**Background**

We mould plastic components for toy makers and want a first product of our own: a small quadcopter that pupils build from a kit and fly from a phone. Schools want the frame, motors and electronics open to view, and a craft that comes apart again for the next class.

**Goals**

- Carry a 10 g payload, such as a small camera.
- Hover for 0.14 h, just over 8 minutes, without payload.
- Obey a phone at 20 m indoors.
- Go together with one hand screwdriver, and survive ten rebuilds.
- Use the 10 mm hole pitch of our building plans, with places near the middle for add-on guards. No existing piece has to plug in, so the joint is open.
- Stop the rotors by a switch on the craft, and when the phone link is lost.

**Constraints**

- Volume: 10,000 kits a year.
- Size: a storage tray takes 220 x 220 mm over the turning rotors and 45 mm in height.
- Flying mass: at most 80 g without payload.
- Hard landings: 5 N up or down at any one motor, without damage.
- Rooms at 10 to 35 °C, no wind.
- Charging: within 2 hours from a USB port that gives 0.5 A at 5 V, by the micro-B leads that schools already own.
- Cost: 25 euros a kit ex works, with battery and electronics.
- Our toolroom can't build moulds with moving side cores. Our packers only fill bags, so apart from the electronics nothing may need assembly at the factory.

**Design reasoning**

**What 75 grams asks of four rotors**

I aim at 65 g, so the craft hovers at 75 g with its payload, or 18.75 g a rotor. Steering and climbing need a reserve, so I want about 30 g from each at full throttle: 4 x 30 / 75 = 1.6 times the weight. The other case that sizes the frame is the 5 N knock at a motor.

**A hub and four equal beams**

A one-piece frame would be the simplest to mould. But it teaches little, one broken arm scraps it, and its cavity would be some 135 mm square. A hub 67.5 mm across its sockets with four identical beams needs two small moulds, and a spare arm is cheap.

The first beam hole sits at (±20, ±20) mm, 28.3 mm from the centre. Five holes would put the motor at 68.3 mm, and a 75 mm rotor would just sweep over the board's corners. Seven put it at 88.3 mm and leave about 20 mm between disc and board for plugs and fingers. Eight would still fit the tray, at 214 mm, but lengthen the lever on the hub joint too far, as shown below.

The battery lies flat on the hub's floor with the board above it. The hub's underside is the landing face: the tray leaves only 4.3 mm for feet.

**Direct drive, and what it leaves over**

Brushless motors run cooler and last longer, but each needs a three-phase bridge of six transistors. A brushed motor needs one, and the 25 euro aim settles it. I buy 8 x 20 mm coreless motors with a 1 mm shaft, wound for 33,000 rpm unloaded, and press the propeller straight on.

I estimate that the propeller takes 2.3 mN m at 14,200 rpm for its 30 g. At that speed (1,487 rad/s) the motor generates 1.56 V. The rest of 3.7 V drives (3.7 - 1.56) / 0.93 ohm = 2.3 A, or 2.4 mN m at 1.05 mN m an ampere. That is 5% over an estimate, before the cell sags under load, so the 30 g isn't shown until a thrust stand proves it.

Hovering takes about 1.4 mN m. The payload raises it to 1.4 x 75 / 65 = 1.6 mN m, which uses up the steady rating. For equal thrust, torque grows with diameter, so a larger propeller of the same shape would overload the motor.

Diagonal rotors turn alike and neighbours oppositely, so their torques cancel. This takes two hands of propeller and motor. Supply plus is on pin 1 of every motor socket, so a motor keeps its direction in any socket.

**One hole for every joint**

Every beam hole is an 8 mm bore from each face, with a 6.2 mm waist, 1.2 mm long, halfway. A plug centres in the bore and its barb catches behind the waist, from either side.

At the hub a snap alone would let go at a few newtons. So a barbed peg only keeps the beam on during assembly, and the board screw does the real work. It pulls the board onto a post, the post onto the beam's waist, and the beam onto the hub. The post ends 0.2 mm clear of the hub's own shoulders, so all the clamp passes through the beam.

An upward knock tips the beam about its inner end, 5 mm behind the screw. The post's foot holds it down 3.55 mm in front: 5 x 65 / 8.55 = 38 N, or 40 N if the gate's flat on that foot happens to face outward. I count on some 40 N in the screw. An eighth hole would ask 5 x 75 / 8.55 = 44 N.

The beam itself is weakest across a hole, where two 1 mm walls 9.8 mm high remain. At the second hole the moment is 5 x 50 = 250 N mm and the stress about 8 MPa, against some 40 MPa for ABS.

**Plastics and moulds without slides**

At 10,000 hubs and 40,000 beams a year, moulding beats cutting or printing. Without side cores, every undercut must be reached along the mould's one direction. So the hub's floor has windows under its barbs, bridge and lips, and steel shuts off through the motor holder's four side openings.

- Hub and beams: ABS, stiff and steady in size, which fits of a tenth of a millimetre need.
- Motor holders: PA6. I estimate 85 °C at the can with payload, too near the point where ABS softens for a part that must keep its grip.
- Board posts: PA6.
- Propellers: PP, which bends in a crash where a stiffer plastic chips.

**Eight minutes from one cell**

One 600 mAh lithium polymer cell holds 2.22 Wh. Hovering at 14.5 W for 0.14 h uses 2.03 Wh. A cell of twice the capacity would add some 16 g and bring the craft to 81 g, over the limit.

At most the motors take 4 x 2.4 = 9.6 A, under the 12 A at which the cell's protection trips. A slide switch for that current would be bulky. A 0.5 A one carries no motor current but enables the regulator; when that stops, the gate resistors shut all four motor transistors.

A blocked motor would draw 3.7 / 0.93 = 4 A, so the processor measures each motor's current and holds it to 2.4 A.

**Board and wiring**

The flight board is 1 mm FR4, 40 mm square, with ears for the screws. The bought Wi-Fi module overhangs the front edge by 7 mm, which keeps the board's copper from under its antenna. The charger gives 0.45 A, within what the port allows, and a film thermistor on the cell stops charging outside 0 to 50 °C.

Motor leads arc from side-entry sockets to a window in each holder, some 18 mm below the blades. The battery plug ends 1.25 mm past the board's rear edge, where finger nails can grip it.

**The pupil's order of work**

1. Lower each beam over its boss until the peg clicks, and drop a post over the boss.
2. Thread the motor leads through a window, press the motor into its holder, and plug the holder into the last hole.
3. Lay the board on the posts and drive four screws.
4. Plug in the motors. Press the rear tongue down, slide the battery in and connect it.
5. Check the directions with the propellers off. Pull the battery plug, so that no rotor can start under a pupil's hands, then press the propellers on with each motor supported from below. Fit the guards (still to be drawn), and put the plug back with the switch off.

**Check against the brief**

- Size: met without guards, 200 x 200 mm over the discs and 40.7 mm high; to be checked again with them.
- Mass: estimated 65 g without guards and can screens; to be weighed with them.
- Payload 10 g: to be tested on a thrust stand. At 75 g the motors' steady rating is used up, so guards and screens call for a stronger motor. A nearly empty cell may leave only about 1.2 times the loaded weight.
- Hover 0.14 h: to be tested; on paper it takes 91% of the cell, guards and screens not counted.
- 5 N at a motor: to be tested. On paper the beam holds, but the clamp isn't shown to: it may need all of the 40 N I count on, and ABS threads creep. The screw joint must be made to keep more; the hub's floor, the holder's snap and the true screw tension need proof.
- 20 m from the phone: to be tested.
- One screwdriver: met. Ten rebuilds: to be tested, above all the screw threads in ABS, the crush ribs and the battery's sprung tongue.
- 10 mm pitch and guard places: met, with eight sockets.
- Stopping: in flight the switch does it by circuit. On a USB lead, which also feeds the regulator, and on loss of link it depends on firmware; to be tested.
- Rooms of 10 to 35 °C: motor temperature to be tested at the warm end, and hover time at the cold end, where the cell gives less and may have to be larger.
- Charging within 2 hours: estimated 90 minutes, through a micro-B socket; to be tested.
- No side cores, no factory assembly beyond the electronics: met.
- 25 euros: not costed; the prices of all parts, guards and screens included, have to be added up before release. Brushed motors, slide-free moulds and one beam used four times serve it.

Two needs are missed, and both hold up the release. The blades are open, with tips at 56 m/s flat out: every kit must include guards, plugged into the eight sockets, that keep fingers off the turning blades. Their mass has to be worked out against the hover time and the motors' steady rating, which leave little or nothing for it: a larger cell and stronger motors have to be chosen along with them. And the bare cans, at an estimated 85 °C, can burn a pupil who touches one after a flight: each can must be screened against touch yet stay in view, the screens' mass be counted with the guards', and the motor's temperature be tested with the screen on. The model that follows has neither guards nor can screens yet.

Weak spots still open: motor plugs rated 2.5 A carry up to 2.4 A, so their heating has to be measured. The antenna overhangs the board unguarded; the guards must cover it too. A pupil can also mix up the two hands of motor or propeller. The direction check finds a wrong motor but, with the propellers off, no wrong propeller: the two hands of propeller need marks, which the model lacks.

design.py (build123d, millimetres) builds the pieces and their assembly, and ends with product, the parts list, where each made piece names the folder of its shop programs. Its other words: bodies: what moves as one, the first standing still; joins: how the copies of a body hold; joints: a tree, each at 0 in the pose drawn; holds_by: the pair that keeps a setting, or hand, or load; flexible: thin and springy; stops: copies that meet at the end of a range; cables: drawn only; order: each copy with the way it comes from, and how far; show: about six seconds of the product at work; yearly: how many are made in a year; spec: the ratings, loads, sizes and flows of such a product; drives: what moves each axis; tools: tool points with their payload; balances: it walks, flies, swims or balances. Part 1 of 2:

FILE: design.py
"""Build-it-yourself micro quadcopter: four construction beams on a moulded hub."""

import math
from collections import namedtuple
from functools import cache

from build123d import *


PITCH = 10  # the kit's construction grid
DRAFT = 0.5
WALL_DRAFT = 0.75
SHUT_OFF = 3  # draft where steel shuts on steel
LEAD_IN = 0.3

# Beam
BEAM_HOLES = 7
BEAM_W = 10
BEAM_H = 9.8
BORE_D = 8  # leaves a wall that ABS fills
WAIST_D = 6.2  # the land that pegs catch on
WAIST_H = 1.2
BORE_DEPTH = (BEAM_H - WAIST_H) / 2
BEAM_WALL = 1
POCKET_R = 0.4
ROOT_R = 0.25  # inside corners
RIM_BREAK = 0.2

# What plugs into a beam: a spigot with crush ribs in the bore, and barbs behind the waist
SPIGOT_D = BORE_D - 0.2
SPIGOT_H = 3.9
CRUSH = 0.1  # a side
CRUSH_R = 0.5
PEG_R = WAIST_D / 2 - 0.1
PLUG_WALL = 0.9
BARB_LAND = 0.5
BARB_RAMP = 1.3
BARB_PLAY = 0.1
ARM_SLIT = 1  # between a snap arm and its spigot
# A snap arm: thickness, width, its barb over the waist's edge, and the angle of the barb's back to the pull
Snap = namedtuple("Snap", "thickness width barb back")

# Hub
FLOOR = 1.2
POST_XY = 2 * PITCH
POST_R = POST_XY * math.sqrt(2)
POST_TOP = 14.7
STEM_D = 6.05  # through the beam's waist
BOSS_D = 4.4  # inside the board post
FOOT_WALL = 1.2
PILOT_D = 1.8
WALL_OUT = 14.2
BAY_HALF = 13  # takes an 802540 cell at its widest, 25.5
BAY_R = 0.8
GUSSET_OUT = 13.3
GUSSET_T = 1.1
COVE_R = 0.5  # half a wall, where walls stand on the floor
SPIGOT_ROOT_R = 0.3  # all that a beam's mouth leaves room for
GUSSET_TIP = (31, 16.6)
GUSSET_SLOPE = [(28.6, FLOOR), (24.6, 6.9), (17.5, FLOOR + BEAM_H)]
CORNER_R = 3
SOCKET_XY = (3 * PITCH, 2 * PITCH)
SOCKET_D = 7.5
SOCKET_BORE = 5.3
SOCKET_H = 9
SIDE_PLAY = 0.1
PAD_R = 4.4
PEG = Snap(1, 3.6, 0.3, 45)  # keeps a beam on until its post is screwed down, and lets go to a hand
COLLAR_WALL = 1.1
BARB_WINDOW = 1.6  # lets the mould reach under a barb
TONGUE_W = 5.3
TONGUE_END = 23.7
TONGUE_ROOT = 0  # of the rear tongue, which springs; the front one is stiff
TONGUE_ROOT_W = 8  # under the battery
TONGUE_SLIT = 1.6
TAB_TOP = (4, 1.1)  # width and thickness
FRONT_TAB = (4, 1.6)  # height, and thickness at the foot
REAR_TAB = (5.7, 2.2)
APRON = 16.5  # how far the floor runs on under the battery's ends
BRIDGE_Y = -8  # a bridge ties the two walls together over the battery
BRIDGE_W = 7
LIP_Y = 8.5  # two lips keep the battery's rear end down
LIP_W = 4
LIP_REACH = 2.8
LIP_ROOT_R = 1.2
LIP_RAMP = (0.7, 0.35)  # under both edges of bridge and lips, so that they don't scrape the pouch
LIP_PLAY = 0.8  # room for the cell to swell by a tenth

# Board post, z = 0 on a beam's waist, which the board screw clamps through it
POST_D = 6.2
POST_FOOT = (7.7, 1.1)  # diameter and height
POST_GATE_FLAT = 3.2  # from the axis; the gate's vestige stands on it, 0.8 clear of the beam's bore
POST_CAP = 1
POST_PLAY = 0.2  # round the hub's boss
CLAMP_GAP = 0.2  # over the boss and the stem, so that the post bears on the beam alone

# Motor holder, z = 0 on the beam
SLEEVE_D = 10.7
SLEEVE_BORE = 9.1
HOLDER_H = 11.6
WINDOW_H = 5
LEG_W = 2.4
RIB_W = 1.6
RIB_DROP = 1.2
GRIP_D = 7.85  # within the four ribs, which spring the sleeve
GUIDE_D = 8.1  # within the legs
SEAT_H = 1.8
SEAT_R = 3.1
HOLDER_FLOOR = 1
PRONG = Snap(1, 2.4, 0.4, 60)

# Coreless motor 8020, z = 0 at its rear face
CAN_D = 8
CAN_L = 20
CAN_WALL = 0.35
CAN_BORE = CAN_D - 2 * CAN_WALL
CAN_NOSE = 0.6
SHAFT_D = 1
SHAFT_OUT = 6
TUBE_D = 2.6
TUBE_FROM = 5.6
BUSH_D = 2
BUSH_L = 1.5
MAGNET_D = 6
MAGNET_L = 13
AIR_GAP = 0.15
WINDING_L = 14.9
CAP_FLOOR = 1
CAP_H = 3.6
CAP_WALL = 0.9
COMMUTATOR_D = 1.8
COMMUTATOR_FROM = 1.4
DISC_FROM = 4.2
DISC_T = 1
THRUST_T = 0.35
BRUSH = (4, 0.1, 1)

# Propeller, z = 0 under its hub
PROP_D = 75
PROP_HUB_D = 6.7
PROP_HUB_H = 7.6
PROP_DOME = 2.5
PROP_GAP = 0.3
PROP_BORE = 1.2
PROP_GRIP = SHAFT_D - 2 * CRUSH  # within the bore's four ribs, which the shaft crushes
PROP_BOSS_D = 2.6
PROP_SHELL = 0.9
BLADE_Z = 2.2
BLADE_ROWS = [(1.9, 2.6), (10, 3.6), (19, 4.45), (28, 3.65), (35.3, 2.75)]  # radius, half chord in plan
BLADE_STATIONS = [(1.8, 3.4), *BLADE_ROWS[1:], (38.5, 2.4)]  # the same, where the section is set; wider at the root, which keeps its edges thick
BLADE_TRIM = 0.2  # by which the sections pass the plan, which trims them
BLADE_TIP_FLAT = 0.4
BLADE_ANGLES = (24, 15)  # of the chord, at root and tip; this twist eases the load on the motor
BLADE_T = 0.9
BLADE_EDGE = 0.3  # the section is an aerofoil, which thins to this at its leading and trailing edge
BLADE_TAPER = 2  # over this much of the chord
BLADE_CAMBER = 0.075  # of the chord; the hollow underside keeps so steep a blade from stalling
FAIRING = [(2, 2.1), (3.2, 1.1), (4.4, 0.35), (6, -0.2)]  # radius, height over the blade's back
FAIRING_HALF = 2.4

# Flight board, z = 0 on the posts
BOARD_T = 1
BOARD_HALF = 20
EAR = [(BOARD_HALF, 13.3), (23, 16.4), (23, 21)]
BOARD_CORNER_R = 1
BOARD_HOLE = 2.5
SCREW_D, SCREW_L, HEAD_D, HEAD_H = 2.2, 9.5, 4.2, 1.8
RADIO = (16, 24, 1.5)
RADIO_Y = -15
RADIO_PAD_PITCH = 2
SHIELD = (11.8, 15, 2.4)
SHIELD_Y = 2.9
TRACE_W, TRACE_T = 0.5, 0.04
MEANDER_Y = (-10.9, -6.9)
MEANDER_X = (-5.9, -2.1)  # its free end and its first bar
MEANDER_STEP = 1.25
MEANDER_BARS = 6
RADIO_FIRST_PAD = -3.5
RADIO_LAMP = (1.6, 0.8, 0.6)
RADIO_LAMP_AT = (-5.9, -5.5)
SIGNAL_PITCH = 1.25  # Molex PicoBlade
MOTOR_SOCKET = (5.5, 4.25, 3.5)
MOTOR_SOCKET_X = 15.45
MOTOR_PLUG = (3.95, 3.2, 2.4)
MOTOR_PLUG_FLANGE = (0.7, 4.25, 3.2)
MOTOR_SOCKET_MOUTH = 4.45
MOTOR_PLUG_BACK = MOTOR_SOCKET_MOUTH + MOTOR_PLUG_FLANGE[0]
PLUG_GRIP = 0.04  # a plug's friction lock
MOTOR_PIN_HOLE = 0.5
CAMERA_SOCKET = (6.75, 3.7, 4.7)
CAMERA_FOOT = (10, 4.6, 2.2)
CAMERA_NOTCH = (0.7, 1.6)  # in each end of its foot, for the solder tab
CAMERA_SOCKET_Y = 2.9
EXPANSION_SOCKET = (12.6, 7.4, 3.4)
CONTACT = 0.32
EXPANSION_Y = -16.6
SWITCH = (5.4, 11.5, 4)
SWITCH_AT = (-16, 1)
SWITCH_FACE = -3.6
KNOB = (3.4, 1.8, 1.8)
SLIDER = (1.6, 5, 2.6)
SLIDER_X = SWITCH_FACE + 0.4 + SLIDER[0] / 2
SWITCH_PITCH = 3
SWITCH_TRAVEL = 3
SWITCH_PIN_HOLE = 0.9
USB_AT = (17.3, 3.4)
POWER_AT = (0, 8.6)
POWER_PITCH = 2  # BT2.0
POWER_SOCKET = (5.8, 7.6, 3.4)
POWER_PLUG = (4.6, 11, 2.4)
POWER_PLUG_FLANGE = (5.8, 1, 3.2)
POWER_MOUTH = 6.25
POWER_PLUG_BACK = POWER_MOUTH + 6.4  # its flange stands just past the board's edge, where finger nails grip it
POWER_PIN_D = 1
POWER_PIN_HOLE = 1.2
BATTERY = (25, 42, 8)  # an 802540 cell with its protection board
BATTERY_R = 2.5
LEAD_D = 0.9
POWER_LEAD_D = 1.8  # 20 AWG in silicone
POWER_LEAD_X = 9.5  # where the leads leave the battery
POWER_LEAD_SLACK = 1  # straight behind the plug, which lets it be drawn out
SENSOR_AT = (-6.5, 12.8)  # the film thermistor that feels the cell
SENSOR_FILM = (3.6, 0.4)
SENSOR_REACH = 10
SENSOR_TOE = (2.5, 0.8)
SENSOR_PRESS = 0.3  # drawn into the cell that it springs against
SENSOR_PITCH = 1.8
SENSOR_PIN_HOLE = 0.7

# Levels and places
BEAM_TOP = FLOOR + BEAM_H
MOTOR_R = POST_R + (BEAM_HOLES - 1) * PITCH
MOTOR_Z = BEAM_TOP + SEAT_H
PROP_Z = MOTOR_Z + CAN_L + PROP_GAP
BOARD_TOP = POST_TOP + BOARD_T
LIP_Z = FLOOR + BATTERY[2] + LIP_PLAY
WAIST_TOP = FLOOR + BORE_DEPTH + WAIST_H

# The nose is at -y. Diagonal rotors turn alike: the first and third anticlockwise, the others clockwise.
ROTORS = ["front left", "front right", "rear right", "rear left"]
ARM_ANGLES = [-45, -135, 135, 45]
SPINS = [1, -1, 1, -1]
HOLDER_TURNS = [136, 58, -110, -107]  # the window that the leads leave by
BLADE_TURNS = [5, -66, 1, -1]
MOTOR_SOCKETS = [(1, -14.2), (-1, -14.2), (-1, 10.7), (1, 15)]  # side, y

UP = (Align.CENTER, Align.CENTER, Align.MIN)
DOWN = (Align.CENTER, Align.CENTER, Align.MAX)


def lean(height, angle=DRAFT):
    """How far a drafted face leans over that height."""
    return height * math.tan(math.radians(angle))


def polar(radius, angle):
    return radius * math.cos(math.radians(angle)), radius * math.sin(math.radians(angle))


def turned(profile):
    """A solid of revolution about z, from (radius, z) corners; a third number rounds that corner."""
    with BuildPart() as body:
        with BuildSketch(Plane.XZ) as outline:
            Polygon(*(corner[:2] for corner in profile), align=None)
            for r, z, rounding in (corner for corner in profile if len(corner) == 3):
                fillet(outline.vertices().sort_by_distance((r, z, 0))[0], rounding)
        revolve(axis=Axis.Z)
    return body.part.rotate(Axis.Z, 90)


def wedge(x0, x1, width, z0, z1, angle=SHUT_OFF):
    """A block from x0 to x1 that is `width` across at z0 and narrows toward z1."""
    half, tip = width / 2, width / 2 - lean(abs(z1 - z0), angle)
    with BuildPart() as body:
        with BuildSketch(Plane.YZ.offset(x0)):
            Polygon((-half, z0), (half, z0), (tip, z1), (-tip, z1), align=None)
        extrude(amount=x1 - x0, dir=(1, 0, 0))
    return body.part


# ---------------------------------------------------------------- beam

HOLE_PLACES = [(k * PITCH, 0) for k in range(BEAM_HOLES)]


@cache
def make_beam():
    length = (BEAM_HOLES - 1) * PITCH
    bore, waist, floor = BORE_D / 2, WAIST_D / 2, BORE_D / 2 - lean(BORE_DEPTH)
    with BuildPart() as hole:
        with BuildSketch(Plane.XZ) as profile:
            lower = [(0, 0), (bore + RIM_BREAK, 0), (bore, RIM_BREAK), (floor, BORE_DEPTH), (waist, BORE_DEPTH)]
            Polygon(*lower, *((r, BEAM_H - z) for r, z in reversed(lower)), align=None)
            fillet(profile.vertices().filter_by(lambda v: abs(v.X - floor) < 1e-6), ROOT_R)
        revolve(axis=Axis.Z)
    with BuildSketch() as pockets:
        with Locations((length / 2, 0)):
            Rectangle(length, BEAM_W - lean(BEAM_H) - 2 * BEAM_WALL)
            Rectangle(length, 1, mode=Mode.SUBTRACT)
        with Locations(*HOLE_PLACES):
            Circle(bore + BEAM_WALL, mode=Mode.SUBTRACT)
        offset(amount=-POCKET_R, kind=Kind.INTERSECTION)
        offset(amount=POCKET_R)
    with BuildPart() as pins:
        extrude(pockets.sketch, amount=BORE_DEPTH, dir=(0, 0, 1), taper=DRAFT)
        fillet(pins.edges().group_by(Axis.Z)[-1], ROOT_R)
    with BuildPart() as beam:
        with BuildSketch():
            with Locations((length / 2, 0)):
                SlotCenterToCenter(length, BEAM_W + lean(BEAM_H))
        extrude(amount=BEAM_H, taper=DRAFT)
        with Locations(*HOLE_PLACES):
            add(hole.part, mode=Mode.SUBTRACT)
        # The beam is alike on both faces
        with Locations(Pos(0, 0, 0), Pos(0, 0, BEAM_H) * Rot(180, 0, 0)):
            add(pins.part, mode=Mode.SUBTRACT)
    return beam.part


def crush_rib(start):
    """A round rib on a spigot's +x side, from z = start up, with a lead-in."""
    top = start + SPIGOT_H - LEAD_IN
    rib = turned([(0, start), (CRUSH_R, start), (CRUSH_R - lean(SPIGOT_H - 1), top - 0.7), (CRUSH_R - LEAD_IN, top), (0, top)])
    return Pos(BORE_D / 2 + CRUSH - CRUSH_R, 0) * rib


def arm_face(width):
    """Where a flat arm's outer face lies, with its corners inside the waist."""
    return math.sqrt(PEG_R ** 2 - (width / 2) ** 2)


def barb_land(snap):
    """From a beam's face to the foot of that barb's land."""
    return BORE_DEPTH + WAIST_H + BARB_PLAY + lean(snap.barb, 90 - snap.back)


def snap_arm(snap, base=0):
    """A flat arm up from z = 0, for a beam that lies on z = base. Its barb points to +x and is as round as the waist."""
    face, waist, land, reach = arm_face(snap.width), WAIST_D / 2, base + barb_land(snap), snap.barb + 0.1
    heel, top = land - lean(reach, 90 - snap.back), land + BARB_LAND + BARB_RAMP
    barb = turned([(0, heel), (waist - reach, heel), (waist, land), (waist, land + BARB_LAND), (waist - snap.barb - 0.2, top), (0, top)])
    with BuildPart() as arm:
        with BuildSketch(Plane.XZ):
            Polygon((0, 0), (face - lean(land), 0), (face, land), (0, land), align=None)
        extrude(amount=snap.width, both=True)
        with Locations((snap.barb, 0)):
            add(barb)
        split(bisect_by=Plane(origin=(face - snap.thickness, 0, land), z_dir=(1, 0, -lean(1))))
        add(wedge(0, PITCH / 2, snap.width, 0, top), mode=Mode.INTERSECT)
    return arm.part


def barb_window(snap, outer, base=0):
    """The shaft by which the mould reaches that arm's barb from z = 0."""
    land = base + barb_land(snap)
    ring = turned([(0, 0), (outer + lean(land, SHUT_OFF), 0), (outer, land), (0, land)])
    return ring & wedge(arm_face(snap.width) - snap.thickness / 2, PITCH / 2, snap.width, 0, land)


# ---------------------------------------------------------------- hub

DIAGONAL = Plane(origin=(0, 0, 0), z_dir=(1, -1, 0))
POST_PLACES = [(sx * POST_XY, sy * POST_XY) for sx in (1, -1) for sy in (1, -1)]
PEG_PLACES = [Rot(0, 0, a) * Pos(POST_R + PITCH, 0) for a in ARM_ANGLES]
# What reaches over the battery from each wall: place, width, and the x of its inner end. The bridge's halves meet in the middle
LIPS = [(Pos(0, y) * Rot(0, 0, side), width, inner) for side in (0, 180) for y, width, inner in ((BRIDGE_Y, BRIDGE_W, 0), (LIP_Y, LIP_W, BAY_HALF - LIP_REACH))]


def swapped(point):
    return point[1], point[0]


def hub_outline():
    """The floor: a square with a flared lobe under each beam."""
    neck = GUSSET_OUT - CORNER_R, WALL_OUT + CORNER_R
    front = SOCKET_XY[0] + 1, SOCKET_XY[1] + 1
    with BuildSketch() as outline:
        with BuildLine():
            Line((WALL_OUT, 0), (WALL_OUT, neck[0]))
            RadiusArc((WALL_OUT, neck[0]), (neck[1], GUSSET_OUT), CORNER_R)
            Line((neck[1], GUSSET_OUT), (POST_XY, GUSSET_OUT))
            TangentArc((POST_XY, GUSSET_OUT), GUSSET_TIP, tangent=(1, 0))
            Polyline(GUSSET_TIP, front, (sum(front) / 2, sum(front) / 2))
            mirror(about=DIAGONAL)
            mirror(about=Plane.YZ)
            mirror(about=Plane.XZ)
        make_face()
    return outline.sketch


def arm_bay():
    """The room between two gussets that takes a beam's inner end."""
    inner, tip, far = GUSSET_OUT + GUSSET_T, (GUSSET_TIP[0], GUSSET_TIP[1] + GUSSET_T), 4 * PITCH
    with BuildPart() as bay:
        with BuildSketch(Plane(origin=(0, 0, BEAM_TOP), x_dir=(0, 1, 0), z_dir=(0, 0, -1))):
            with BuildLine():
                Line((inner + CORNER_R, inner), (POST_XY, inner))
                TangentArc((POST_XY, inner), tip, tangent=(1, 0))
                Polyline(tip, (far, tip[1]), (far, far))
                mirror(about=DIAGONAL)
                RadiusArc((inner + CORNER_R, inner), (inner, inner + CORNER_R), CORNER_R)
            make_face()
        extrude(amount=BEAM_H, taper=WALL_DRAFT)
        fillet(bay.edges().group_by(Axis.Z)[0].filter_by(lambda e: min(e.center().X, e.center().Y) < tip[1] - COVE_R), COVE_R)
    return bay.part


def channel(width):
    """A way along x across the hub's floor, widening upward."""
    return wedge(-5 * PITCH, 5 * PITCH, width, FLOOR, POST_TOP, -DRAFT)


def peg_window():
    """The shaft under a peg's barb, from the hub's underside."""
    return barb_window(PEG, PEG_R + BARB_WINDOW, FLOOR)


def spigot_root():
    """The corners of a spigot's profile where it is rounded into the floor."""
    toe = SPIGOT_D / 2 + SPIGOT_ROOT_R + 0.05
    return [(toe, FLOOR / 2), (toe, FLOOR), (SPIGOT_D / 2, FLOOR, SPIGOT_ROOT_R)]


def peg_collar():
    """A spigot for a beam's second hole, open toward the peg; it stiffens the pad that the peg stands on."""
    outer, inner, top = SPIGOT_D / 2, SPIGOT_D / 2 - COLLAR_WALL, FLOOR + SPIGOT_H
    heel = inner - COVE_R - 0.05
    with BuildPart() as collar:
        add(turned([(inner, FLOOR, COVE_R), (heel, FLOOR), (heel, FLOOR / 2), *spigot_root(),
                    (outer - lean(SPIGOT_H, WALL_DRAFT), top - LEAD_IN), (outer - LEAD_IN, top), (inner + lean(SPIGOT_H, WALL_DRAFT), top)]))
        add(wedge(0, PITCH, PEG.width + 2 * ARM_SLIT - 0.4, 0, top, -WALL_DRAFT), mode=Mode.SUBTRACT)
    return collar.part


def lip(width, inner):
    """A strip from the +x wall in to x = inner, flush with the wall's top and rounded into the wall below."""
    half, (run, rise), root, back = width / 2, LIP_RAMP, BAY_HALF + lean(BEAM_H + 1), BAY_HALF + 0.5
    with BuildPart() as strip:
        with BuildSketch(Plane.YZ.offset(inner)):
            side = [(half - run, LIP_Z), (half, LIP_Z + rise), (half - lean(BEAM_TOP - LIP_Z - rise, SHUT_OFF), BEAM_TOP)]
            Polygon(*side, *((-y, z) for y, z in reversed(side)), align=None)
        extrude(amount=back - inner, dir=(1, 0, 0))
        with BuildSketch(Plane.XZ):
            with BuildLine():
                toe, heel = (root - LIP_ROOT_R, LIP_Z), (root + 0.1, LIP_Z - LIP_ROOT_R)
                TangentArc(toe, heel, tangent=(1, 0))
                Polyline(heel, (back, heel[1]), (back, LIP_Z), toe)
            make_face()
        extrude(amount=half - run, both=True)
    return strip.part


def lip_window(width, inner):
    """The shaft under that strip, from the hub's underside."""
    outer, top = BAY_HALF + lean(BEAM_H + 1), LIP_Z + LIP_RAMP[1]
    with BuildPart() as window:
        with BuildSketch(Plane.XZ):
            Polygon((inner - 0.3 - lean(top, SHUT_OFF), 0), (outer + lean(top), 0), (outer, top), (inner - 0.3, top), align=None)
        extrude(amount=width, both=True)
        add(wedge(0, WALL_OUT, width + 2 * lean(top, SHUT_OFF), 0, top), mode=Mode.INTERSECT)
    return window.part


def tab(height, foot):
    """An end stop for the battery on the +y tongue, upright toward the cell and rounded into the tongue."""
    face, (width, thickness) = TONGUE_END - foot, TAB_TOP
    crest, toe = face + lean(height - FLOOR), face - 2 * COVE_R
    with BuildPart() as stop:
        with BuildSketch(Plane.YZ) as side:
            Polygon((toe, 0), (TONGUE_END, 0), (TONGUE_END, FLOOR), (crest + thickness, height), (crest, height), (face, FLOOR), (toe, FLOOR), align=None)
            fillet(side.vertices().sort_by_distance((face, FLOOR, 0))[0], COVE_R)
        extrude(amount=TONGUE_W, both=True)
        with BuildSketch(Plane.XZ):
            half = [(TONGUE_W / 2, 0), (TONGUE_W / 2, FLOOR), (width / 2, height)]
            Polygon(*half, *((-x, z) for x, z in reversed(half)), align=None)
        extrude(amount=TONGUE_END, both=True, mode=Mode.INTERSECT)
    return stop.part


def post_core():
    """The hollow under a boss, up to the screw's pilot hole."""
    foot, stem, step, top = SPIGOT_D / 2 - FOOT_WALL, STEM_D / 2 - FOOT_WALL, FLOOR + SPIGOT_H - FOOT_WALL, WAIST_TOP - CLAMP_GAP - FOOT_WALL
    return turned([(0, 0), (foot, 0), (foot - lean(step), step, COVE_R), (stem, step), (stem - lean(top - step), top, COVE_R), (0, top)])


@cache
def make_hub():
    foot_top, stem_top, boss_top = FLOOR + SPIGOT_H, WAIST_TOP - CLAMP_GAP, POST_TOP - POST_CAP - CLAMP_GAP
    stem, boss, pilot = STEM_D / 2, BOSS_D / 2, PILOT_D / 2
    boss_body = turned([(0, FLOOR / 2), *spigot_root(), (SPIGOT_D / 2 - lean(SPIGOT_H), foot_top - LEAD_IN), (SPIGOT_D / 2 - LEAD_IN, foot_top),
                        (stem, foot_top, ROOT_R), (stem - lean(stem_top - foot_top, WALL_DRAFT), stem_top - LEAD_IN), (stem - LEAD_IN, stem_top),
                        (boss + lean(boss_top - stem_top), stem_top, ROOT_R), (boss, boss_top - LEAD_IN), (boss - LEAD_IN, boss_top), (0, boss_top)])
    pilot_hole = turned([(0, foot_top), (pilot - lean(boss_top - foot_top), foot_top), (pilot, boss_top - LEAD_IN), (pilot + LEAD_IN, boss_top), (0, boss_top)])
    with BuildSketch(Plane.XZ) as slope:
        with BuildLine():
            ThreePointArc(*GUSSET_SLOPE)
            Polyline(GUSSET_SLOPE[2], (GUSSET_SLOPE[2][0], POST_TOP), (4 * PITCH, POST_TOP), (4 * PITCH, FLOOR), GUSSET_SLOPE[0])
        make_face()
    above_slope = extrude(slope.sketch, amount=4 * PITCH, both=True)
    with BuildPart() as sockets:
        with Locations(SOCKET_XY, swapped(SOCKET_XY)):
            Cone(SOCKET_D / 2, SOCKET_D / 2 - lean(SOCKET_H), SOCKET_H, align=UP)
        fillet(sockets.edges().group_by(Axis.Z)[-1], LEAD_IN)
        add(channel(BEAM_W + 2 * SIDE_PLAY), rotation=(0, 0, 45), mode=Mode.SUBTRACT)
    battery_bay = fillet(channel(2 * BAY_HALF).edges().filter_by(Axis.X).group_by(Axis.Z)[0], BAY_R)

    with BuildPart() as hub:
        # Floor and walls
        extrude(hub_outline(), amount=BEAM_TOP, dir=(0, 0, 1), taper=WALL_DRAFT)
        with PolarLocations(0, 4):
            add(arm_bay(), mode=Mode.SUBTRACT)
            add(above_slope, mode=Mode.SUBTRACT)
        add(battery_bay, rotation=(0, 0, 90), mode=Mode.SUBTRACT)
        # Guard sockets, which also flank the beams
        with PolarLocations(0, 4):
            add(sockets.part)
            with Locations(SOCKET_XY, swapped(SOCKET_XY)):
                Cone(SOCKET_BORE / 2, SOCKET_BORE / 2 + lean(SOCKET_H), SOCKET_H, align=UP, mode=Mode.SUBTRACT)
        # Screw bosses; each foot is the spigot for a beam's first hole, with its ribs along the beam
        with PolarLocations(POST_R, 4, start_angle=45):
            add(boss_body)
            with PolarLocations(0, 2):
                add(crush_rib(FLOOR))
            add(post_core(), mode=Mode.SUBTRACT)
            add(pilot_hole, mode=Mode.SUBTRACT)
        # Snap pegs for the beams' second holes
        with Locations(*PEG_PLACES):
            Cone(PAD_R, PAD_R - lean(FLOOR, WALL_DRAFT), FLOOR, align=UP)
            add(peg_window(), mode=Mode.SUBTRACT)
            add(snap_arm(PEG, FLOOR))
            add(peg_collar())
        # Battery bay: a stiff tongue in front and a springy one behind, each with a tab; a bridge and two lips above
        with BuildSketch():
            Rectangle(TONGUE_W, 2 * TONGUE_END)
            Rectangle(2 * BAY_HALF, 2 * APRON)
        extrude(amount=FLOOR)
        with BuildSketch():
            with Locations((0, (TONGUE_ROOT + TONGUE_END) / 2)):
                with GridLocations(TONGUE_ROOT_W + TONGUE_SLIT, 0, 2, 1):
                    SlotOverall(TONGUE_END - TONGUE_ROOT, TONGUE_SLIT, rotation=90)
        extrude(amount=FLOOR, mode=Mode.SUBTRACT)
        add(tab(*REAR_TAB))
        add(tab(*FRONT_TAB), rotation=(0, 0, 180))
        for place, width, inner in LIPS:
            with Locations(place):
                add(lip_window(width, inner), mode=Mode.SUBTRACT)
                add(lip(width, inner))
    return hub.part


# ---------------------------------------------------------------- board post

def post_room():
    """The post's bore for the hub's boss, and the screw's hole through its cap."""
    height, bore, hole = POST_TOP - WAIST_TOP, (BOSS_D + POST_PLAY) / 2, BOARD_HOLE / 2
    mouth = bore + lean(height - POST_CAP)
    return turned([(0, 0), (mouth + LEAD_IN, 0), (mouth, LEAD_IN), (bore, height - POST_CAP), (hole + lean(POST_CAP), height - POST_CAP), (hole, height), (0, height)])


@cache
def make_board_post():
    height, post, (foot_d, foot_h) = POST_TOP - WAIST_TOP, POST_D / 2, POST_FOOT
    foot, tip = foot_d / 2, post - lean(height - foot_h)
    with BuildPart() as sleeve:
        with BuildSketch(Plane.XZ) as profile:
            Polygon((0, 0), (foot - LEAD_IN, 0), (foot, LEAD_IN), (foot - lean(foot_h), foot_h), (post, foot_h), (tip, height), (0, height), align=None)
            fillet(profile.vertices().filter_by(lambda v: abs(v.X - post) < 1e-6 or abs(v.X - tip) < 1e-6), ROOT_R)
        revolve(axis=Axis.Z)
        split(bisect_by=Plane(origin=(POST_GATE_FLAT, 0, 0), z_dir=(-1, 0, 0)))
        add(post_room(), mode=Mode.SUBTRACT)
    return sleeve.part


# ---------------------------------------------------------------- motor holder

def holder_room():
    """All that lies inside the sleeve and the legs."""
    bore = SLEEVE_BORE / 2
    sill = bore - lean(HOLDER_H - WINDOW_H)
    return turned([(0, 0), (sill - lean(WINDOW_H, SHUT_OFF), 0), (sill, WINDOW_H), (bore, HOLDER_H), (0, HOLDER_H)])


def prong_window():
    """The shaft over a prong's barb, down from the holder's floor."""
    return barb_window(PRONG, SPIGOT_D / 2).rotate(Axis.X, 180)


def holder_rib():
    """A rib on +x with a ledge for the can; within the sleeve it stands in to grip it."""
    back, top, guide, pad = (SLEEVE_D + SLEEVE_BORE) / 4, HOLDER_H - RIB_DROP, GUIDE_D / 2, GRIP_D / 2
    face = [(guide + LEAD_IN, top), (pad, top - 1), (pad, WINDOW_H + 1), (guide, WINDOW_H), (guide, SEAT_H)]
    return turned([(SEAT_R, 0), (back, 0), (back, top), *face, (SEAT_R, SEAT_H)]) & wedge(0, PITCH, RIB_W, 0, top, DRAFT)


@cache
def make_motor_holder():
    outer, plug = SLEEVE_D / 2, SPIGOT_D / 2
    leg = wedge(0, PITCH, LEG_W, WINDOW_H, 0, DRAFT)
    with BuildPart() as cage:
        with PolarLocations(0, 4, start_angle=45):
            add(leg)
        with Locations((0, 0, WINDOW_H)):
            Cylinder(PITCH, HOLDER_H, align=UP)
    with BuildPart() as plug_body:
        foot = plug - lean(SPIGOT_H)
        add(turned([(0, 0), (plug, 0), (foot, LEAD_IN - SPIGOT_H), (foot - LEAD_IN, -SPIGOT_H), (plug - PLUG_WALL, -SPIGOT_H),
                    (plug - PLUG_WALL - lean(SPIGOT_H), -HOLDER_FLOOR), (0, -HOLDER_FLOOR)]))
        with PolarLocations(0, 4, start_angle=45):
            add(crush_rib(0), rotation=(180, 0, 0))
        add(wedge(-PITCH, PITCH, PRONG.width + 2 * ARM_SLIT, -SPIGOT_H, -HOLDER_FLOOR, 1), mode=Mode.SUBTRACT)
    with BuildPart() as holder:
        # Sleeve on four legs
        Cone(outer - lean(HOLDER_H), outer, HOLDER_H, align=UP)
        add(holder_room(), mode=Mode.SUBTRACT)
        fillet(holder.edges().group_by(Axis.Z)[-1].sort_by(SortBy.RADIUS)[-1], ROOT_R)
        add(cage.part, mode=Mode.INTERSECT)
        # Four ribs grip the can
        with PolarLocations(0, 4, start_angle=45):
            add(holder_rib())
        # Split spigot for the beam's upper bore, with a crush rib under each leg, and two prongs that catch under the waist
        add(plug_body.part)
        with PolarLocations(0, 2):
            add(prong_window(), mode=Mode.SUBTRACT)
            add(snap_arm(PRONG), rotation=(180, 0, 0))
    return holder.part


# ---------------------------------------------------------------- propeller

def blade_slope(radius):
    root, tip = BLADE_ANGLES
    return math.tan(math.radians(root + (tip - root) * radius / (PROP_D / 2)))


def camber_height(radius, half_chord, y):
    """The z of a section's mean line, a parabola."""
    slope = blade_slope(radius)
    bow = 2 * BLADE_CAMBER * (1 + slope ** 2) / half_chord
    return BLADE_Z + slope * y + bow * (half_chord ** 2 / 2 - y ** 2)


def camber_line(radius, half_chord, half):
    """The three poles (y, z) of that line from -half to half."""
    trailing, middle, leading = (camber_height(radius, half_chord, y) for y in (-half, 0, half))
    return [(-half, trailing), (0, 2 * middle - (trailing + leading) / 2), (half, leading)]


def blade_face(radius, half_chord, side):
    """Points (y, z) on a section's back (side 1) or belly (-1), from the trailing edge forward."""
    def point(y):
        run = max(0, 1 - (half_chord - abs(y)) / BLADE_TAPER)
        return y, camber_height(radius, half_chord, y) + side * (BLADE_T - (BLADE_T - BLADE_EDGE) * run ** 2) / 2
    return [point((half_chord + BLADE_TRIM) * k / 5) for k in range(-5, 6)]


def blade():
    """A cambered, twisted blade along +x, with its leading edge toward +y and a blunt tip."""
    with BuildPart() as part:
        for radius, half_chord in BLADE_STATIONS:
            belly, back = (blade_face(radius, half_chord, side) for side in (-1, 1))
            with BuildSketch(Plane.YZ.offset(radius)):
                with BuildLine():
                    Spline(*belly)
                    Line(belly[-1], back[-1])
                    Spline(*reversed(back))
                    Line(back[0], belly[0])
                make_face()
        loft()
        with BuildSketch():
            with BuildLine():
                edge = Spline(*BLADE_ROWS)
                TangentArc(edge @ 1, (PROP_D / 2, BLADE_TIP_FLAT), tangent=edge % 1)
                mirror(about=Plane.XZ)
                for radius, half_chord in (BLADE_ROWS[0], (PROP_D / 2, BLADE_TIP_FLAT)):
                    Line((radius, half_chord), (radius, -half_chord))
            make_face()
        extrude(amount=PROP_HUB_H, both=True, mode=Mode.INTERSECT)
    return part.part


def fairing():
    """The blend from the hub down onto the back of the blade along +x."""
    trailing, (_, pole), leading = camber_line(*BLADE_STATIONS[0], half=FAIRING_HALF)
    with BuildPart() as blend:
        for radius, height in FAIRING:
            with BuildSketch(Plane.YZ.offset(radius)):
                with BuildLine():
                    Bezier(trailing, (0, pole + BLADE_T + 2 * height), leading)
                    Bezier(leading, (0, pole - BLADE_T / 4), trailing)
                make_face()
        loft()
    return blend.part


def prop_hollow():
    """The shaft's bore and the ring that is cored round it."""
    depth, bore = SHAFT_OUT - PROP_GAP, PROP_BORE / 2
    boss, shell, ring = PROP_BOSS_D / 2, PROP_HUB_D / 2 - PROP_SHELL, depth - 0.9
    with BuildPart() as hollow:
        with BuildSketch():
            Circle(bore)
            with PolarLocations(bore, 4):
                Circle(bore - PROP_GRIP / 2, mode=Mode.SUBTRACT)
        extrude(amount=depth)
        Cone(bore + 0.1, PROP_GRIP / 2 - 0.05, 2 * LEAD_IN, align=UP)
    return [hollow.part, turned([(boss, 0), (shell, 0), (shell - lean(ring), ring), (boss + lean(ring), ring)])]


@cache
def make_propeller_ccw():
    radius, shoulder = PROP_HUB_D / 2, PROP_HUB_H - PROP_DOME
    with BuildPart() as propeller:
        with BuildSketch(Plane.XZ):
            with BuildLine():
                side = ThreePointArc((radius - 0.05, 0), (radius, BLADE_Z), (radius - 0.05, shoulder))
                Spline(side @ 1, (0, PROP_HUB_H), tangents=(side % 1, (-1, 0)), tangent_scalars=(1.15, 1.15))
                Polyline((0, PROP_HUB_H), (0, 0), side @ 0)
            make_face()
        revolve(axis=Axis.Z)
        with PolarLocations(0, 2):
            add(blade())
            add(fairing())
        add(prop_hollow(), mode=Mode.SUBTRACT)
    return propeller.part


@cache
def make_propeller_cw():
    # Two rotors take the other hand, so that the torques cancel and all four lift
    return mirror(make_propeller_ccw(), about=Plane.XZ)


# ---------------------------------------------------------------- flight board

def motor_pin_places():
    return [(side * MOTOR_SOCKET_X, y + way * SIGNAL_PITCH / 2) for side, y in MOTOR_SOCKETS for way in (1, -1)]


def switch_pin_places():
    return [(SWITCH_AT[0], SWITCH_AT[1] + k * SWITCH_PITCH) for k in (-1, 0, 1)]


def power_pin_places():
    return [(POWER_AT[0] + way * POWER_PITCH / 2, POWER_AT[1]) for way in (1, -1)]


def sensor_pin_places():
    return [(SENSOR_AT[0] + way * SENSOR_PITCH / 2, SENSOR_AT[1]) for way in (1, -1)]


def board_outline():
    ear = [*EAR, *map(swapped, reversed(EAR))]
    corners = [Vector(p).rotate(Axis.Z, a) for a in (0, 90, 180, 270) for p in ear]
    with BuildSketch() as outline:
        Polygon(*corners, align=None)
        fillet(outline.vertices(), BOARD_CORNER_R)
    return outline.sketch


@cache
def make_flight_board():
    with BuildPart() as board:
        extrude(board_outline(), amount=BOARD_T)
        for places, d in ((POST_PLACES, BOARD_HOLE), (motor_pin_places(), MOTOR_PIN_HOLE), (switch_pin_places(), SWITCH_PIN_HOLE),
                          (power_pin_places(), POWER_PIN_HOLE), (sensor_pin_places(), SENSOR_PIN_HOLE)):
            with Locations(*places):
                Hole(d / 2)
    return board.part


# ---------------------------------------------------------------- bought: motor

def ring(outer_d, inner_d, z0, length):
    with BuildPart() as part:
        with BuildSketch(Plane.XY.offset(z0)):
            Circle(outer_d / 2)
            Circle(inner_d / 2, mode=Mode.SUBTRACT)
        extrude(amount=length)
    return part.part


def make_motor_can():
    """The steel can, which returns the flux, with the bearing tube in its nose."""
    with BuildPart() as can:
        Cylinder(CAN_D / 2, CAN_L, align=UP)
        fillet(can.edges().sort_by(Axis.Z)[-1], 0.2)
        Cylinder(CAN_BORE / 2, CAN_L - CAN_NOSE, align=UP, mode=Mode.SUBTRACT)
        with Locations((0, 0, TUBE_FROM)):
            Cylinder(TUBE_D / 2, CAN_L - TUBE_FROM, align=UP)
        Hole(BUSH_D / 2)
    return can.part


def make_motor_magnet():
    return ring(MAGNET_D, TUBE_D, TUBE_FROM + 0.6, MAGNET_L)


def make_motor_bush():
    return ring(BUSH_D, SHAFT_D + 0.03, 0, BUSH_L)


def make_motor_cap(spin=1):
    """The rear cap, with a post for each brush; the brushes trail, so each hand of motor has its own."""
    with BuildPart() as cap:
        Cylinder(CAN_BORE / 2, CAP_H, align=UP)
        with Locations((0, 0, CAP_FLOOR)):
            Cylinder(CAN_BORE / 2 - CAP_WALL, CAP_H, align=UP, mode=Mode.SUBTRACT)
            with PolarLocations(0, 2):
                with Locations((spin * (BRUSH[0] / 2 + 0.3), COMMUTATOR_D / 2)):
                    Box(0.6, 1.2, CAP_H - CAP_FLOOR, align=UP)
    return cap.part


def make_motor_brush(spin=1):
    with BuildPart() as brush:
        with Locations((spin * 0.5, COMMUTATOR_D / 2 + BRUSH[1] / 2, COMMUTATOR_FROM + 0.6)):
            Box(BRUSH[0] - 1, *BRUSH[1:], align=UP)
    return brush.part


def make_motor_shaft():
    with BuildPart() as shaft:
        with Locations((0, 0, CAP_FLOOR + 0.05)):
            Cylinder(SHAFT_D / 2, CAN_L + SHAFT_OUT - CAP_FLOOR - 0.05, align=UP)
        chamfer(shaft.edges().filter_by(GeomType.CIRCLE), 0.1)
    return shaft.part


def make_motor_commutator():
    """The commutator, with the disc that carries the winding."""
    barrel, disc, top = COMMUTATOR_D / 2, MAGNET_D / 2 + AIR_GAP, DISC_FROM + DISC_T
    return turned([(SHAFT_D / 2, COMMUTATOR_FROM), (barrel, COMMUTATOR_FROM), (barrel, DISC_FROM), (disc, DISC_FROM), (disc, top), (SHAFT_D / 2, top)])


def make_motor_winding():
    return ring(CAN_BORE - 2 * AIR_GAP, MAGNET_D + 2 * AIR_GAP, DISC_FROM, WINDING_L)


def make_motor_thrust_washer():
    return ring(BUSH_D, SHAFT_D, DISC_FROM + DISC_T, THRUST_T)


# ---------------------------------------------------------------- bought: parts of the board, each on z = 0

RADIO_PADS = [*(Location((side * RADIO[0] / 2, RADIO_FIRST_PAD + k * RADIO_PAD_PITCH), 90 - side * 90) for side in (1, -1) for k in range(8)),
              *(Location(((k - 2.5) * RADIO_PAD_PITCH, RADIO[1] / 2), 90) for k in range(6))]


def make_radio_pad():
    """A plated edge pad, with the module's edge at x = 0."""
    with BuildPart() as pad:
        with BuildSketch(Plane.XZ):
            Polygon((0, 0), (0.06, 0), (0.06, RADIO[2] + 0.06), (-1.5, RADIO[2] + 0.06), (-1.5, RADIO[2]), (0, RADIO[2]), align=None)
        extrude(amount=0.55, both=True)
    return pad.part


def make_radio_module():
    with BuildPart() as module:
        Box(*RADIO, align=UP)
    return module.part


def make_radio_shield():
    with BuildPart() as shield:
        with Locations((0, SHIELD_Y, RADIO[2])):
            Box(*SHIELD, align=UP)
        fillet(shield.edges().filter_by(Axis.Z), 0.6)
        fillet(shield.edges().group_by(Axis.Z)[-1], 0.4)
    return shield.part


def make_radio_lamp():
    with BuildPart() as lamp:
        with Locations((*RADIO_LAMP_AT, RADIO[2])):
            Box(*RADIO_LAMP, align=UP)
        chamfer(lamp.edges().filter_by(Axis.Y).group_by(Axis.Z)[-1], 0.2)
    return lamp.part


def make_radio_antenna():
    """The meander antenna, fed from the shield's corner."""
    (front, back), (free, first) = MEANDER_Y, MEANDER_X
    feed = first + MEANDER_BARS * MEANDER_STEP
    path = [(free, front)]
    for k in range(MEANDER_BARS):
        path += [(first + k * MEANDER_STEP, y) for y in ((front, back) if k % 2 == 0 else (back, front))]
    path += [(feed, front), (feed, SHIELD_Y - SHIELD[1] / 2 - TRACE_W / 2)]
    with BuildPart() as antenna:
        with BuildSketch(Plane.XY.offset(RADIO[2])):
            for (x0, y0), (x1, y1) in zip(path, path[1:]):
                with Locations(((x0 + x1) / 2, (y0 + y1) / 2)):
                    Rectangle(abs(x1 - x0) + TRACE_W, abs(y1 - y0) + TRACE_W)
        extrude(amount=TRACE_T)
    return antenna.part


def make_motor_socket():
    """Molex PicoBlade 53048, two poles, mouth toward +x, pins on x = 0."""
    with BuildPart() as socket:
        with Locations((MOTOR_SOCKET_MOUTH - MOTOR_SOCKET[0] / 2, 0)):
            Box(*MOTOR_SOCKET, align=UP)
        chamfer(socket.edges().filter_by(Axis.X).group_by(Axis.Z)[-1], 0.2)
        with Locations((MOTOR_PLUG_BACK - MOTOR_PLUG[0] / 2, 0, MOTOR_SOCKET[2] / 2)):
            Box(MOTOR_PLUG[0], MOTOR_PLUG[1] - PLUG_GRIP, MOTOR_PLUG[2], mode=Mode.SUBTRACT)
        with Locations((MOTOR_SOCKET_MOUTH, 0, MOTOR_SOCKET[2])):  # the key slot
            Box(3, 1, 1.4, mode=Mode.SUBTRACT)
        with GridLocations(0, SIGNAL_PITCH, 1, 2):
            with Locations((MOTOR_SOCKET_MOUTH - MOTOR_SOCKET[0], 0, 0.4)):
                Box(0.6, 0.5, MOTOR_SOCKET[2], align=UP, mode=Mode.SUBTRACT)
            Cylinder(0.18, BOARD_T + 0.8, align=DOWN)
    return socket.part


def make_motor_plug():
    """Molex PicoBlade 51021, two poles."""
    with BuildPart() as plug:
        with Locations((MOTOR_PLUG_BACK - MOTOR_PLUG[0] / 2, 0, MOTOR_SOCKET[2] / 2)):
            Box(*MOTOR_PLUG)
        with Locations((MOTOR_PLUG_BACK - MOTOR_PLUG_FLANGE[0] / 2, 0, MOTOR_SOCKET[2] / 2)):
            Box(*MOTOR_PLUG_FLANGE)
        with Locations((MOTOR_SOCKET_MOUTH - 0.6, 0, (MOTOR_SOCKET[2] + MOTOR_PLUG[2]) / 2)):  # the key
            Box(1.6, 0.9, 0.4, align=UP)
    return plug.part


def make_camera_socket():
    """Molex PicoBlade 53398, four poles, upright."""
    with BuildPart() as socket:
        with Locations((0, -0.75)):
            Box(*CAMERA_SOCKET, align=UP)
        with Locations((0, -1.4)):
            Box(*CAMERA_FOOT, align=UP)
        chamfer(socket.edges().filter_by(Axis.Y).filter_by(lambda e: abs(e.center().X) > CAMERA_SOCKET[0] / 2 + 1 and e.center().Z > 1), 0.7)
        with Locations(*((side * CAMERA_FOOT[0] / 2, -1.4) for side in (1, -1))):
            Box(2 * CAMERA_NOTCH[0], CAMERA_NOTCH[1], CAMERA_FOOT[2], align=UP, mode=Mode.SUBTRACT)
        with Locations((0, -0.75, 1.2)):
            Box(CAMERA_SOCKET[0] - 1, CAMERA_SOCKET[1] - 1.2, CAMERA_SOCKET[2], align=UP, mode=Mode.SUBTRACT)
            with GridLocations(SIGNAL_PITCH, 0, 4, 1):
                Box(CONTACT, CONTACT, 2.4, align=UP)
    return socket.part


def make_expansion_socket():
    """Six poles at 1.25 mm, hanging under the board, mouth toward -y."""
    with BuildPart() as socket:
        with Locations((0, -2)):
            Box(*EXPANSION_SOCKET, align=DOWN)
        fillet(socket.edges().filter_by(Axis.Y).group_by(Axis.Z)[0], 0.4)
        with Locations((0, -3.8, -1.7)):
            Box(10.6, 4, 2.3, mode=Mode.SUBTRACT)
        with Locations((0, -3, -1.7)):
            with GridLocations(SIGNAL_PITCH, 0, 6, 1):
                Box(CONTACT, 2.6, CONTACT)
    return socket.part


def make_usb_socket():
    """USB 2.0 micro-B receptacle, 6.9 x 1.85 mouth toward +x, hanging under the board."""
    with BuildPart() as socket:
        with BuildSketch(Plane.YZ.offset(-1.65)):
            Polygon((-2.9, 0), (-3.75, -0.85), (-3.75, -2.45), (3.75, -2.45), (3.75, -0.85), (2.9, 0), align=None)
        extrude(amount=5, dir=(1, 0, 0))
        with BuildSketch(Plane.YZ.offset(-0.25)):
            Polygon((-2.7, -0.3), (-3.45, -1.05), (-3.45, -2.15), (3.45, -2.15), (3.45, -1.05), (2.7, -0.3), align=None)
            with Locations((0, -1.55)):
                Rectangle(5, 0.6, mode=Mode.SUBTRACT)
        extrude(amount=3.6, dir=(1, 0, 0), mode=Mode.SUBTRACT)
    return socket.part


def make_switch_body():
    """The slide switch's case, hanging under the board, with room for its slider and a slot for its knob."""
    with BuildPart() as body:
        with Locations((SWITCH_FACE + SWITCH[0] / 2, 0)):
            Box(*SWITCH, align=DOWN)
        with Locations((SLIDER_X, 0, -SWITCH[2] / 2)):
            Box(SLIDER[0] + 0.1, SLIDER[1] + SWITCH_TRAVEL, SLIDER[2] + 0.1, mode=Mode.SUBTRACT)
        with Locations((SWITCH_FACE, 0, -SWITCH[2] / 2)):
            Box(1, KNOB[1] + SWITCH_TRAVEL + 0.2, KNOB[2] + 0.2, mode=Mode.SUBTRACT)
    return body.part


def make_switch_pin():
    with BuildPart() as pin:
        Box(0.4, 0.6, BOARD_T + 3.6, align=UP)
    return pin.part


def make_switch_knob():
    with BuildPart() as knob:
        with Locations((SLIDER_X, 0, -SWITCH[2] / 2)):
            Box(*SLIDER)
        with Locations((SWITCH_FACE - KNOB[0], 0, -SWITCH[2] / 2)):
            Box(KNOB[0] + 0.5, *KNOB[1:], align=(Align.MIN, Align.CENTER, Align.CENTER))
    return knob.part


def make_battery_socket():
    """Two keyed poles at 2 mm, hanging under the board, mouth toward +y."""
    with BuildPart() as socket:
        with Locations((0, POWER_MOUTH - POWER_SOCKET[1] / 2)):
            Box(*POWER_SOCKET, align=DOWN)
        add(make_battery_plug(PLUG_GRIP), mode=Mode.SUBTRACT)
        with GridLocations(POWER_PITCH, 0, 2, 1):
            Cylinder(POWER_PIN_D / 2, BOARD_T + 0.6, align=UP)
    return socket.part


def make_battery_plug(less=0):
    with BuildPart() as plug:
        with Locations((0, POWER_PLUG_BACK - POWER_PLUG[1] / 2, -POWER_SOCKET[2] / 2)):
            Box(POWER_PLUG[0] - less, *POWER_PLUG[1:])
        chamfer(plug.edges().filter_by(Axis.Y).group_by(Axis.Z)[0], 0.6)  # the key
        with Locations((0, POWER_PLUG_BACK - POWER_PLUG_FLANGE[1] / 2, -POWER_SOCKET[2] / 2)):
            Box(*POWER_PLUG_FLANGE)
    return plug.part

def make_cell_thermistor():
    """A film thermistor that hangs from the board and trails on the battery, toe up, so that the cell slides under it both ways."""
    (width, thickness), (toe_run, toe_rise) = SENSOR_FILM, SENSOR_TOE
    sole = Vector(-SENSOR_REACH, FLOOR + BATTERY[2] - SENSOR_PRESS + thickness / 2 - POST_TOP)
    with BuildPart() as sensor:
        with BuildSketch(Plane.YZ):
            with BuildLine():
                EllipticalCenterArc((sole.X, 0), SENSOR_REACH, -sole.Y, start_angle=-90, arc_size=90)
                TangentArc(sole, sole + Vector(-toe_run, toe_rise), tangent=(-1, 0))
            trace(line_width=thickness)
        extrude(amount=width / 2, both=True)
        with GridLocations(SENSOR_PITCH, 0, 2, 1):
            Box(0.5, 0.2, BOARD_T + 0.4, align=UP)
    return sensor.part


def make_battery():
    with BuildPart() as battery:
        Box(*BATTERY, align=UP)
        fillet(battery.edges(), BATTERY_R)
    return battery.part


def make_board_screw():
    with BuildPart() as screw:
        with BuildSketch(Plane.XZ):
            with BuildLine():
                Polyline((HEAD_D / 2, 0.85), (HEAD_D / 2, 0), (SCREW_D / 2, 0), (SCREW_D / 2, 1.76 - SCREW_L), (0.2, -SCREW_L), (0, -SCREW_L), (0, HEAD_H))
                TangentArc((0, HEAD_H), (HEAD_D / 2, 0.85), tangent=(1, 0))
            make_face()
        revolve(axis=Axis.Z)
        with BuildSketch(Plane.XY.offset(HEAD_H - 1)):
            Rectangle(2, 0.5)
            Rectangle(0.5, 2)
        extrude(amount=1, mode=Mode.SUBTRACT)
    return screw.part


# ---------------------------------------------------------------- assembly

MOTOR_XY = [polar(MOTOR_R, a) for a in ARM_ANGLES]
MOTORS = [Pos(*xy, MOTOR_Z) * Rot(0, 0, turn) for xy, turn in zip(MOTOR_XY, HOLDER_TURNS)]
CCW_MOTORS, CW_MOTORS = MOTORS[0::2], MOTORS[1::2]
PROPS = [Pos(*xy, PROP_Z) * Rot(0, 0, turn) for xy, turn in zip(MOTOR_XY, BLADE_TURNS)]
PLUGS = [Pos(side * MOTOR_SOCKET_X, y, BOARD_TOP) * Rot(0, 0, 90 - side * 90) for side, y in MOTOR_SOCKETS]
RADIO_AT = Pos(0, RADIO_Y, BOARD_TOP)

if __name__ == "__main__":
    beam, holder, post, screw = make_beam(), make_motor_holder(), make_board_post(), make_board_screw()
    can, magnet, bush, cap, brush = make_motor_can(), make_motor_magnet(), make_motor_bush(), make_motor_cap(), make_motor_brush()
    shaft, commutator, winding, washer = make_motor_shaft(), make_motor_commutator(), make_motor_winding(), make_motor_thrust_washer()
    cap_cw, brush_cw = make_motor_cap(-1), make_motor_brush(-1)
    socket, plug, pad, pin = make_motor_socket(), make_motor_plug(), make_radio_pad(), make_switch_pin()
    assembly = Compound(children=[
        Pos(0, 0, 0) * make_hub(),  # Hub-1
        *[Rot(0, 0, a) * Pos(POST_R, 0, FLOOR) * beam for a in ARM_ANGLES],  # Beam
        *[Pos(*xy, WAIST_TOP) * post for xy in POST_PLACES],  # Board post
        *[at * Pos(0, 0, -SEAT_H) * holder for at in MOTORS],  # Motor holder
        *[at * can for at in CCW_MOTORS],  # Motor can
        *[at * magnet for at in CCW_MOTORS],  # Motor magnet
        *[at * Pos(0, 0, z) * bush for at in CCW_MOTORS for z in (TUBE_FROM, CAN_L - BUSH_L)],  # Motor bush
        *[at * cap for at in CCW_MOTORS],  # Motor cap
        *[at * Rot(0, 0, a) * brush for at in CCW_MOTORS for a in (0, 180)],  # Motor brush
        *[at * shaft for at in CCW_MOTORS],  # Motor shaft
        *[at * commutator for at in CCW_MOTORS],  # Motor commutator
        *[at * winding for at in CCW_MOTORS],  # Motor winding
        *[at * washer for at in CCW_MOTORS],  # Motor thrust washer
        *[at * can for at in CW_MOTORS],  # Motor can CW
        *[at * magnet for at in CW_MOTORS],  # Motor magnet CW
        *[at * Pos(0, 0, z) * bush for at in CW_MOTORS for z in (TUBE_FROM, CAN_L - BUSH_L)],  # Motor bush CW
        *[at * cap_cw for at in CW_MOTORS],  # Motor cap CW
        *[at * Rot(0, 0, a) * brush_cw for at in CW_MOTORS for a in (0, 180)],  # Motor brush CW
        *[at * shaft for at in CW_MOTORS],  # Motor shaft CW
        *[at * commutator for at in CW_MOTORS],  # Motor commutator CW
        *[at * winding for at in CW_MOTORS],  # Motor winding CW
        *[at * washer for at in CW_MOTORS],  # Motor thrust washer CW
        *[at * make_propeller_ccw() for at in PROPS[0::2]],  # Propeller CCW
        *[at * make_propeller_cw() for at in PROPS[1::2]],  # Propeller CW
        Pos(0, 0, FLOOR) * make_battery(),  # Battery-1
        Pos(0, 0, POST_TOP) * make_flight_board(),  # Flight board-1
        *[Pos(*xy, BOARD_TOP) * screw for xy in POST_PLACES],  # Board screw
        RADIO_AT * make_radio_module(),  # Radio module-1
        RADIO_AT * make_radio_shield(),  # Radio shield-1
        RADIO_AT * make_radio_antenna(),  # Radio antenna-1
        RADIO_AT * make_radio_lamp(),  # Radio lamp-1
        *[RADIO_AT * at * pad for at in RADIO_PADS],  # Radio pad
        *[at * socket for at in PLUGS],  # Motor socket
        *[at * plug for at in PLUGS],  # Motor plug
        Pos(0, CAMERA_SOCKET_Y, BOARD_TOP) * make_camera_socket(),  # Camera socket-1
        Pos(0, EXPANSION_Y, POST_TOP) * make_expansion_socket(),  # Expansion socket-1
        Pos(*USB_AT, POST_TOP) * make_usb_socket(),  # USB socket-1
        Pos(*SWITCH_AT, POST_TOP) * make_switch_body(),  # Switch body-1
        *[Pos(*xy, POST_TOP) * pin for xy in switch_pin_places()],  # Switch pin
        Pos(*SWITCH_AT, POST_TOP) * Pos(0, SWITCH_TRAVEL / 2) * make_switch_knob(),  # Switch knob-1
        Pos(*POWER_AT, POST_TOP) * make_battery_socket(),  # Battery socket-1
        Pos(*POWER_AT, POST_TOP) * make_battery_plug(),  # Battery plug-1
        Pos(*SENSOR_AT, POST_TOP) * make_cell_thermistor(),  # Cell thermistor-1
    ])


# ---------------------------------------------------------------- wiring

# Each motor's leads arc freely from its plug to a window of its holder: points on the way, the angle at which they cross the window, and the heading back out of it.
LEAD_WAYS = [([(30.5, -13.3, 17.3), (41, -15, 16.8), (49, -20.3, 16), (54.4, -29, 15), (57.8, -42, 13.5)], 116, 103),
             ([(-27.6, -13.9, 17.3), (-36, -15.6, 16.8), (-44, -20.3, 16), (-50.4, -27.6, 14.8), (-54.8, -36, 13.6), (-58, -46, 12.6)], 72, 76),
             ([(-27.4, 12.2, 17.2), (-35.9, 17.4, 16.6), (-45, 27, 15.3), (-53.6, 38.8, 14.1), (-59.4, 49, 13.1)], -90, -77),
             ([(31.6, 18.5, 17.2), (42.4, 26.6, 16), (53, 38.7, 14.3), (59, 49.5, 13)], -99, -103)]


def motor_lead(k, way):
    """One of the two leads of motor k: way 1 starts at its plug's pin 1, way -1 at pin 2."""
    (side, y), (points, angle, heading) = MOTOR_SOCKETS[k], LEAD_WAYS[k]
    inward = -Vector(polar(1, heading))
    start = Vector(side * (MOTOR_SOCKET_X + MOTOR_PLUG_BACK), y, BOARD_TOP + MOTOR_SOCKET[2] / 2)
    window = Vector(*MOTOR_XY[k], MOTOR_Z - LEAD_D * 0.7) + Vector(polar(SLEEVE_D / 2, angle))
    end = window + inward * (CAN_D / 2) + Vector(0, 0, LEAD_D * 0.4)
    path = [start, *map(Vector, points), window, end]
    headings = [Vector(side, 0, 0), *((c - a).normalized() for a, c in zip(path, path[2:-1])), inward, (inward + Vector(0, 0, 0.25)).normalized()]
    beside = [p + h.cross(Vector(0, 0, 1)).normalized() * way * LEAD_D / 2 for p, h in zip(path, headings)]
    return [["frame", [round(v, 2) for v in p], [round(v, 3) for v in h]] for p, h in zip(beside, headings)]


def battery_lead(side):
    """A slanting loop from a corner of the battery's rear end up into its plug."""
    start = Vector(side * POWER_LEAD_X, BATTERY[1] / 2, FLOOR + BATTERY[2] / 2)
    end = Vector(POWER_AT[0] + side * POWER_PITCH / 2, POWER_AT[1] + POWER_PLUG_BACK, POST_TOP - POWER_SOCKET[2] / 2)
    low, high = (Vector(p.X, end.Y + POWER_LEAD_SLACK, p.Z) for p in (start, end))
    back, across = Vector(0, 1, 0), high - low
    apex = (low + high) / 2 + back * across.length / 2
    return [["frame", [round(v, 2) for v in p], [round(v, 3) for v in h]] for p, h in ((start, back), (low, back), (apex, across.normalized()), (high, -back), (end, -back))]


def copies(name, count, first=1):
    return [f"{name}-{k}" for k in range(first, first + count)]


def motor_parts(n, part, each=1):
    """The copies of that part in motor n."""
    return copies(f"Motor {part}{HANDS[SPINS[n - 1]]}", each, (n - 1) // 2 * each + 1)


def rotor_parts(n):
    return [copy for part in ("shaft", "commutator", "winding", "thrust washer") for copy in motor_parts(n, part)]


def stator_parts(n):
    return [copy for part, each in (("can", 1), ("magnet", 1), ("cap", 1), ("bush", 2), ("brush", 2)) for copy in motor_parts(n, part, each)]


HANDS = {1: "", -1: " CW"}
FOUR = (1, 2, 3, 4)
PROPELLERS = ["Propeller CCW-1", "Propeller CW-1", "Propeller CCW-2", "Propeller CW-2"]
CANS = [motor_parts(n, "can")[0] for n in FOUR]
SHAFTS = [motor_parts(n, "shaft")[0] for n in FOUR]
MOTOR_UNITS = {spin: f"coreless motor 8020 {sense}, {colour} lead plus on pin 1, 3.7 V, 33000 rpm unloaded, 1.6 A steady, N48H magnet, 1 mm shaft"
               for spin, sense, colour in ((1, "CCW", "white"), (-1, "CW", "black"))}
MOTOR_PIECES = [("can", "steel", "#d6d5cc paint", 1.7), ("magnet", "neodymium magnet", "nickel", 2.2), ("bush", "sintered bronze", "bronze", 0.025),
                ("cap", "PA6", "black plastic", 0.1), ("brush", "phosphor bronze", "bronze", 0.003), ("shaft", "stainless steel 420", "steel", 0.15),
                ("commutator", "copper", "brass", 0.08), ("winding", "copper", "copper", 0.67), ("thrust washer", "PTFE", "white plastic", 0.002)]
RADIO_UNIT = "ESP8266 Wi-Fi module 3.3 V, 16 x 24 x 3.9, ESP-12 pads"
SWITCH_UNIT = "slide switch SPDT, side knob, 3 mm pitch, 0.5 A"
RADIO_PARTS = ["Radio module-1", "Radio shield-1", "Radio antenna-1", "Radio lamp-1", *copies("Radio pad", len(RADIO_PADS))]
SWITCH_PARTS = ["Switch body-1", "Switch knob-1", *copies("Switch pin", 3)]
SOLDERED = ["Radio module-1", *copies("Motor socket", 4), "Camera socket-1", "Expansion socket-1", "USB socket-1", "Switch body-1", "Battery socket-1", "Cell thermistor-1"]
ABOVE, BELOW = [0, 0, 1], [0, 0, -1]
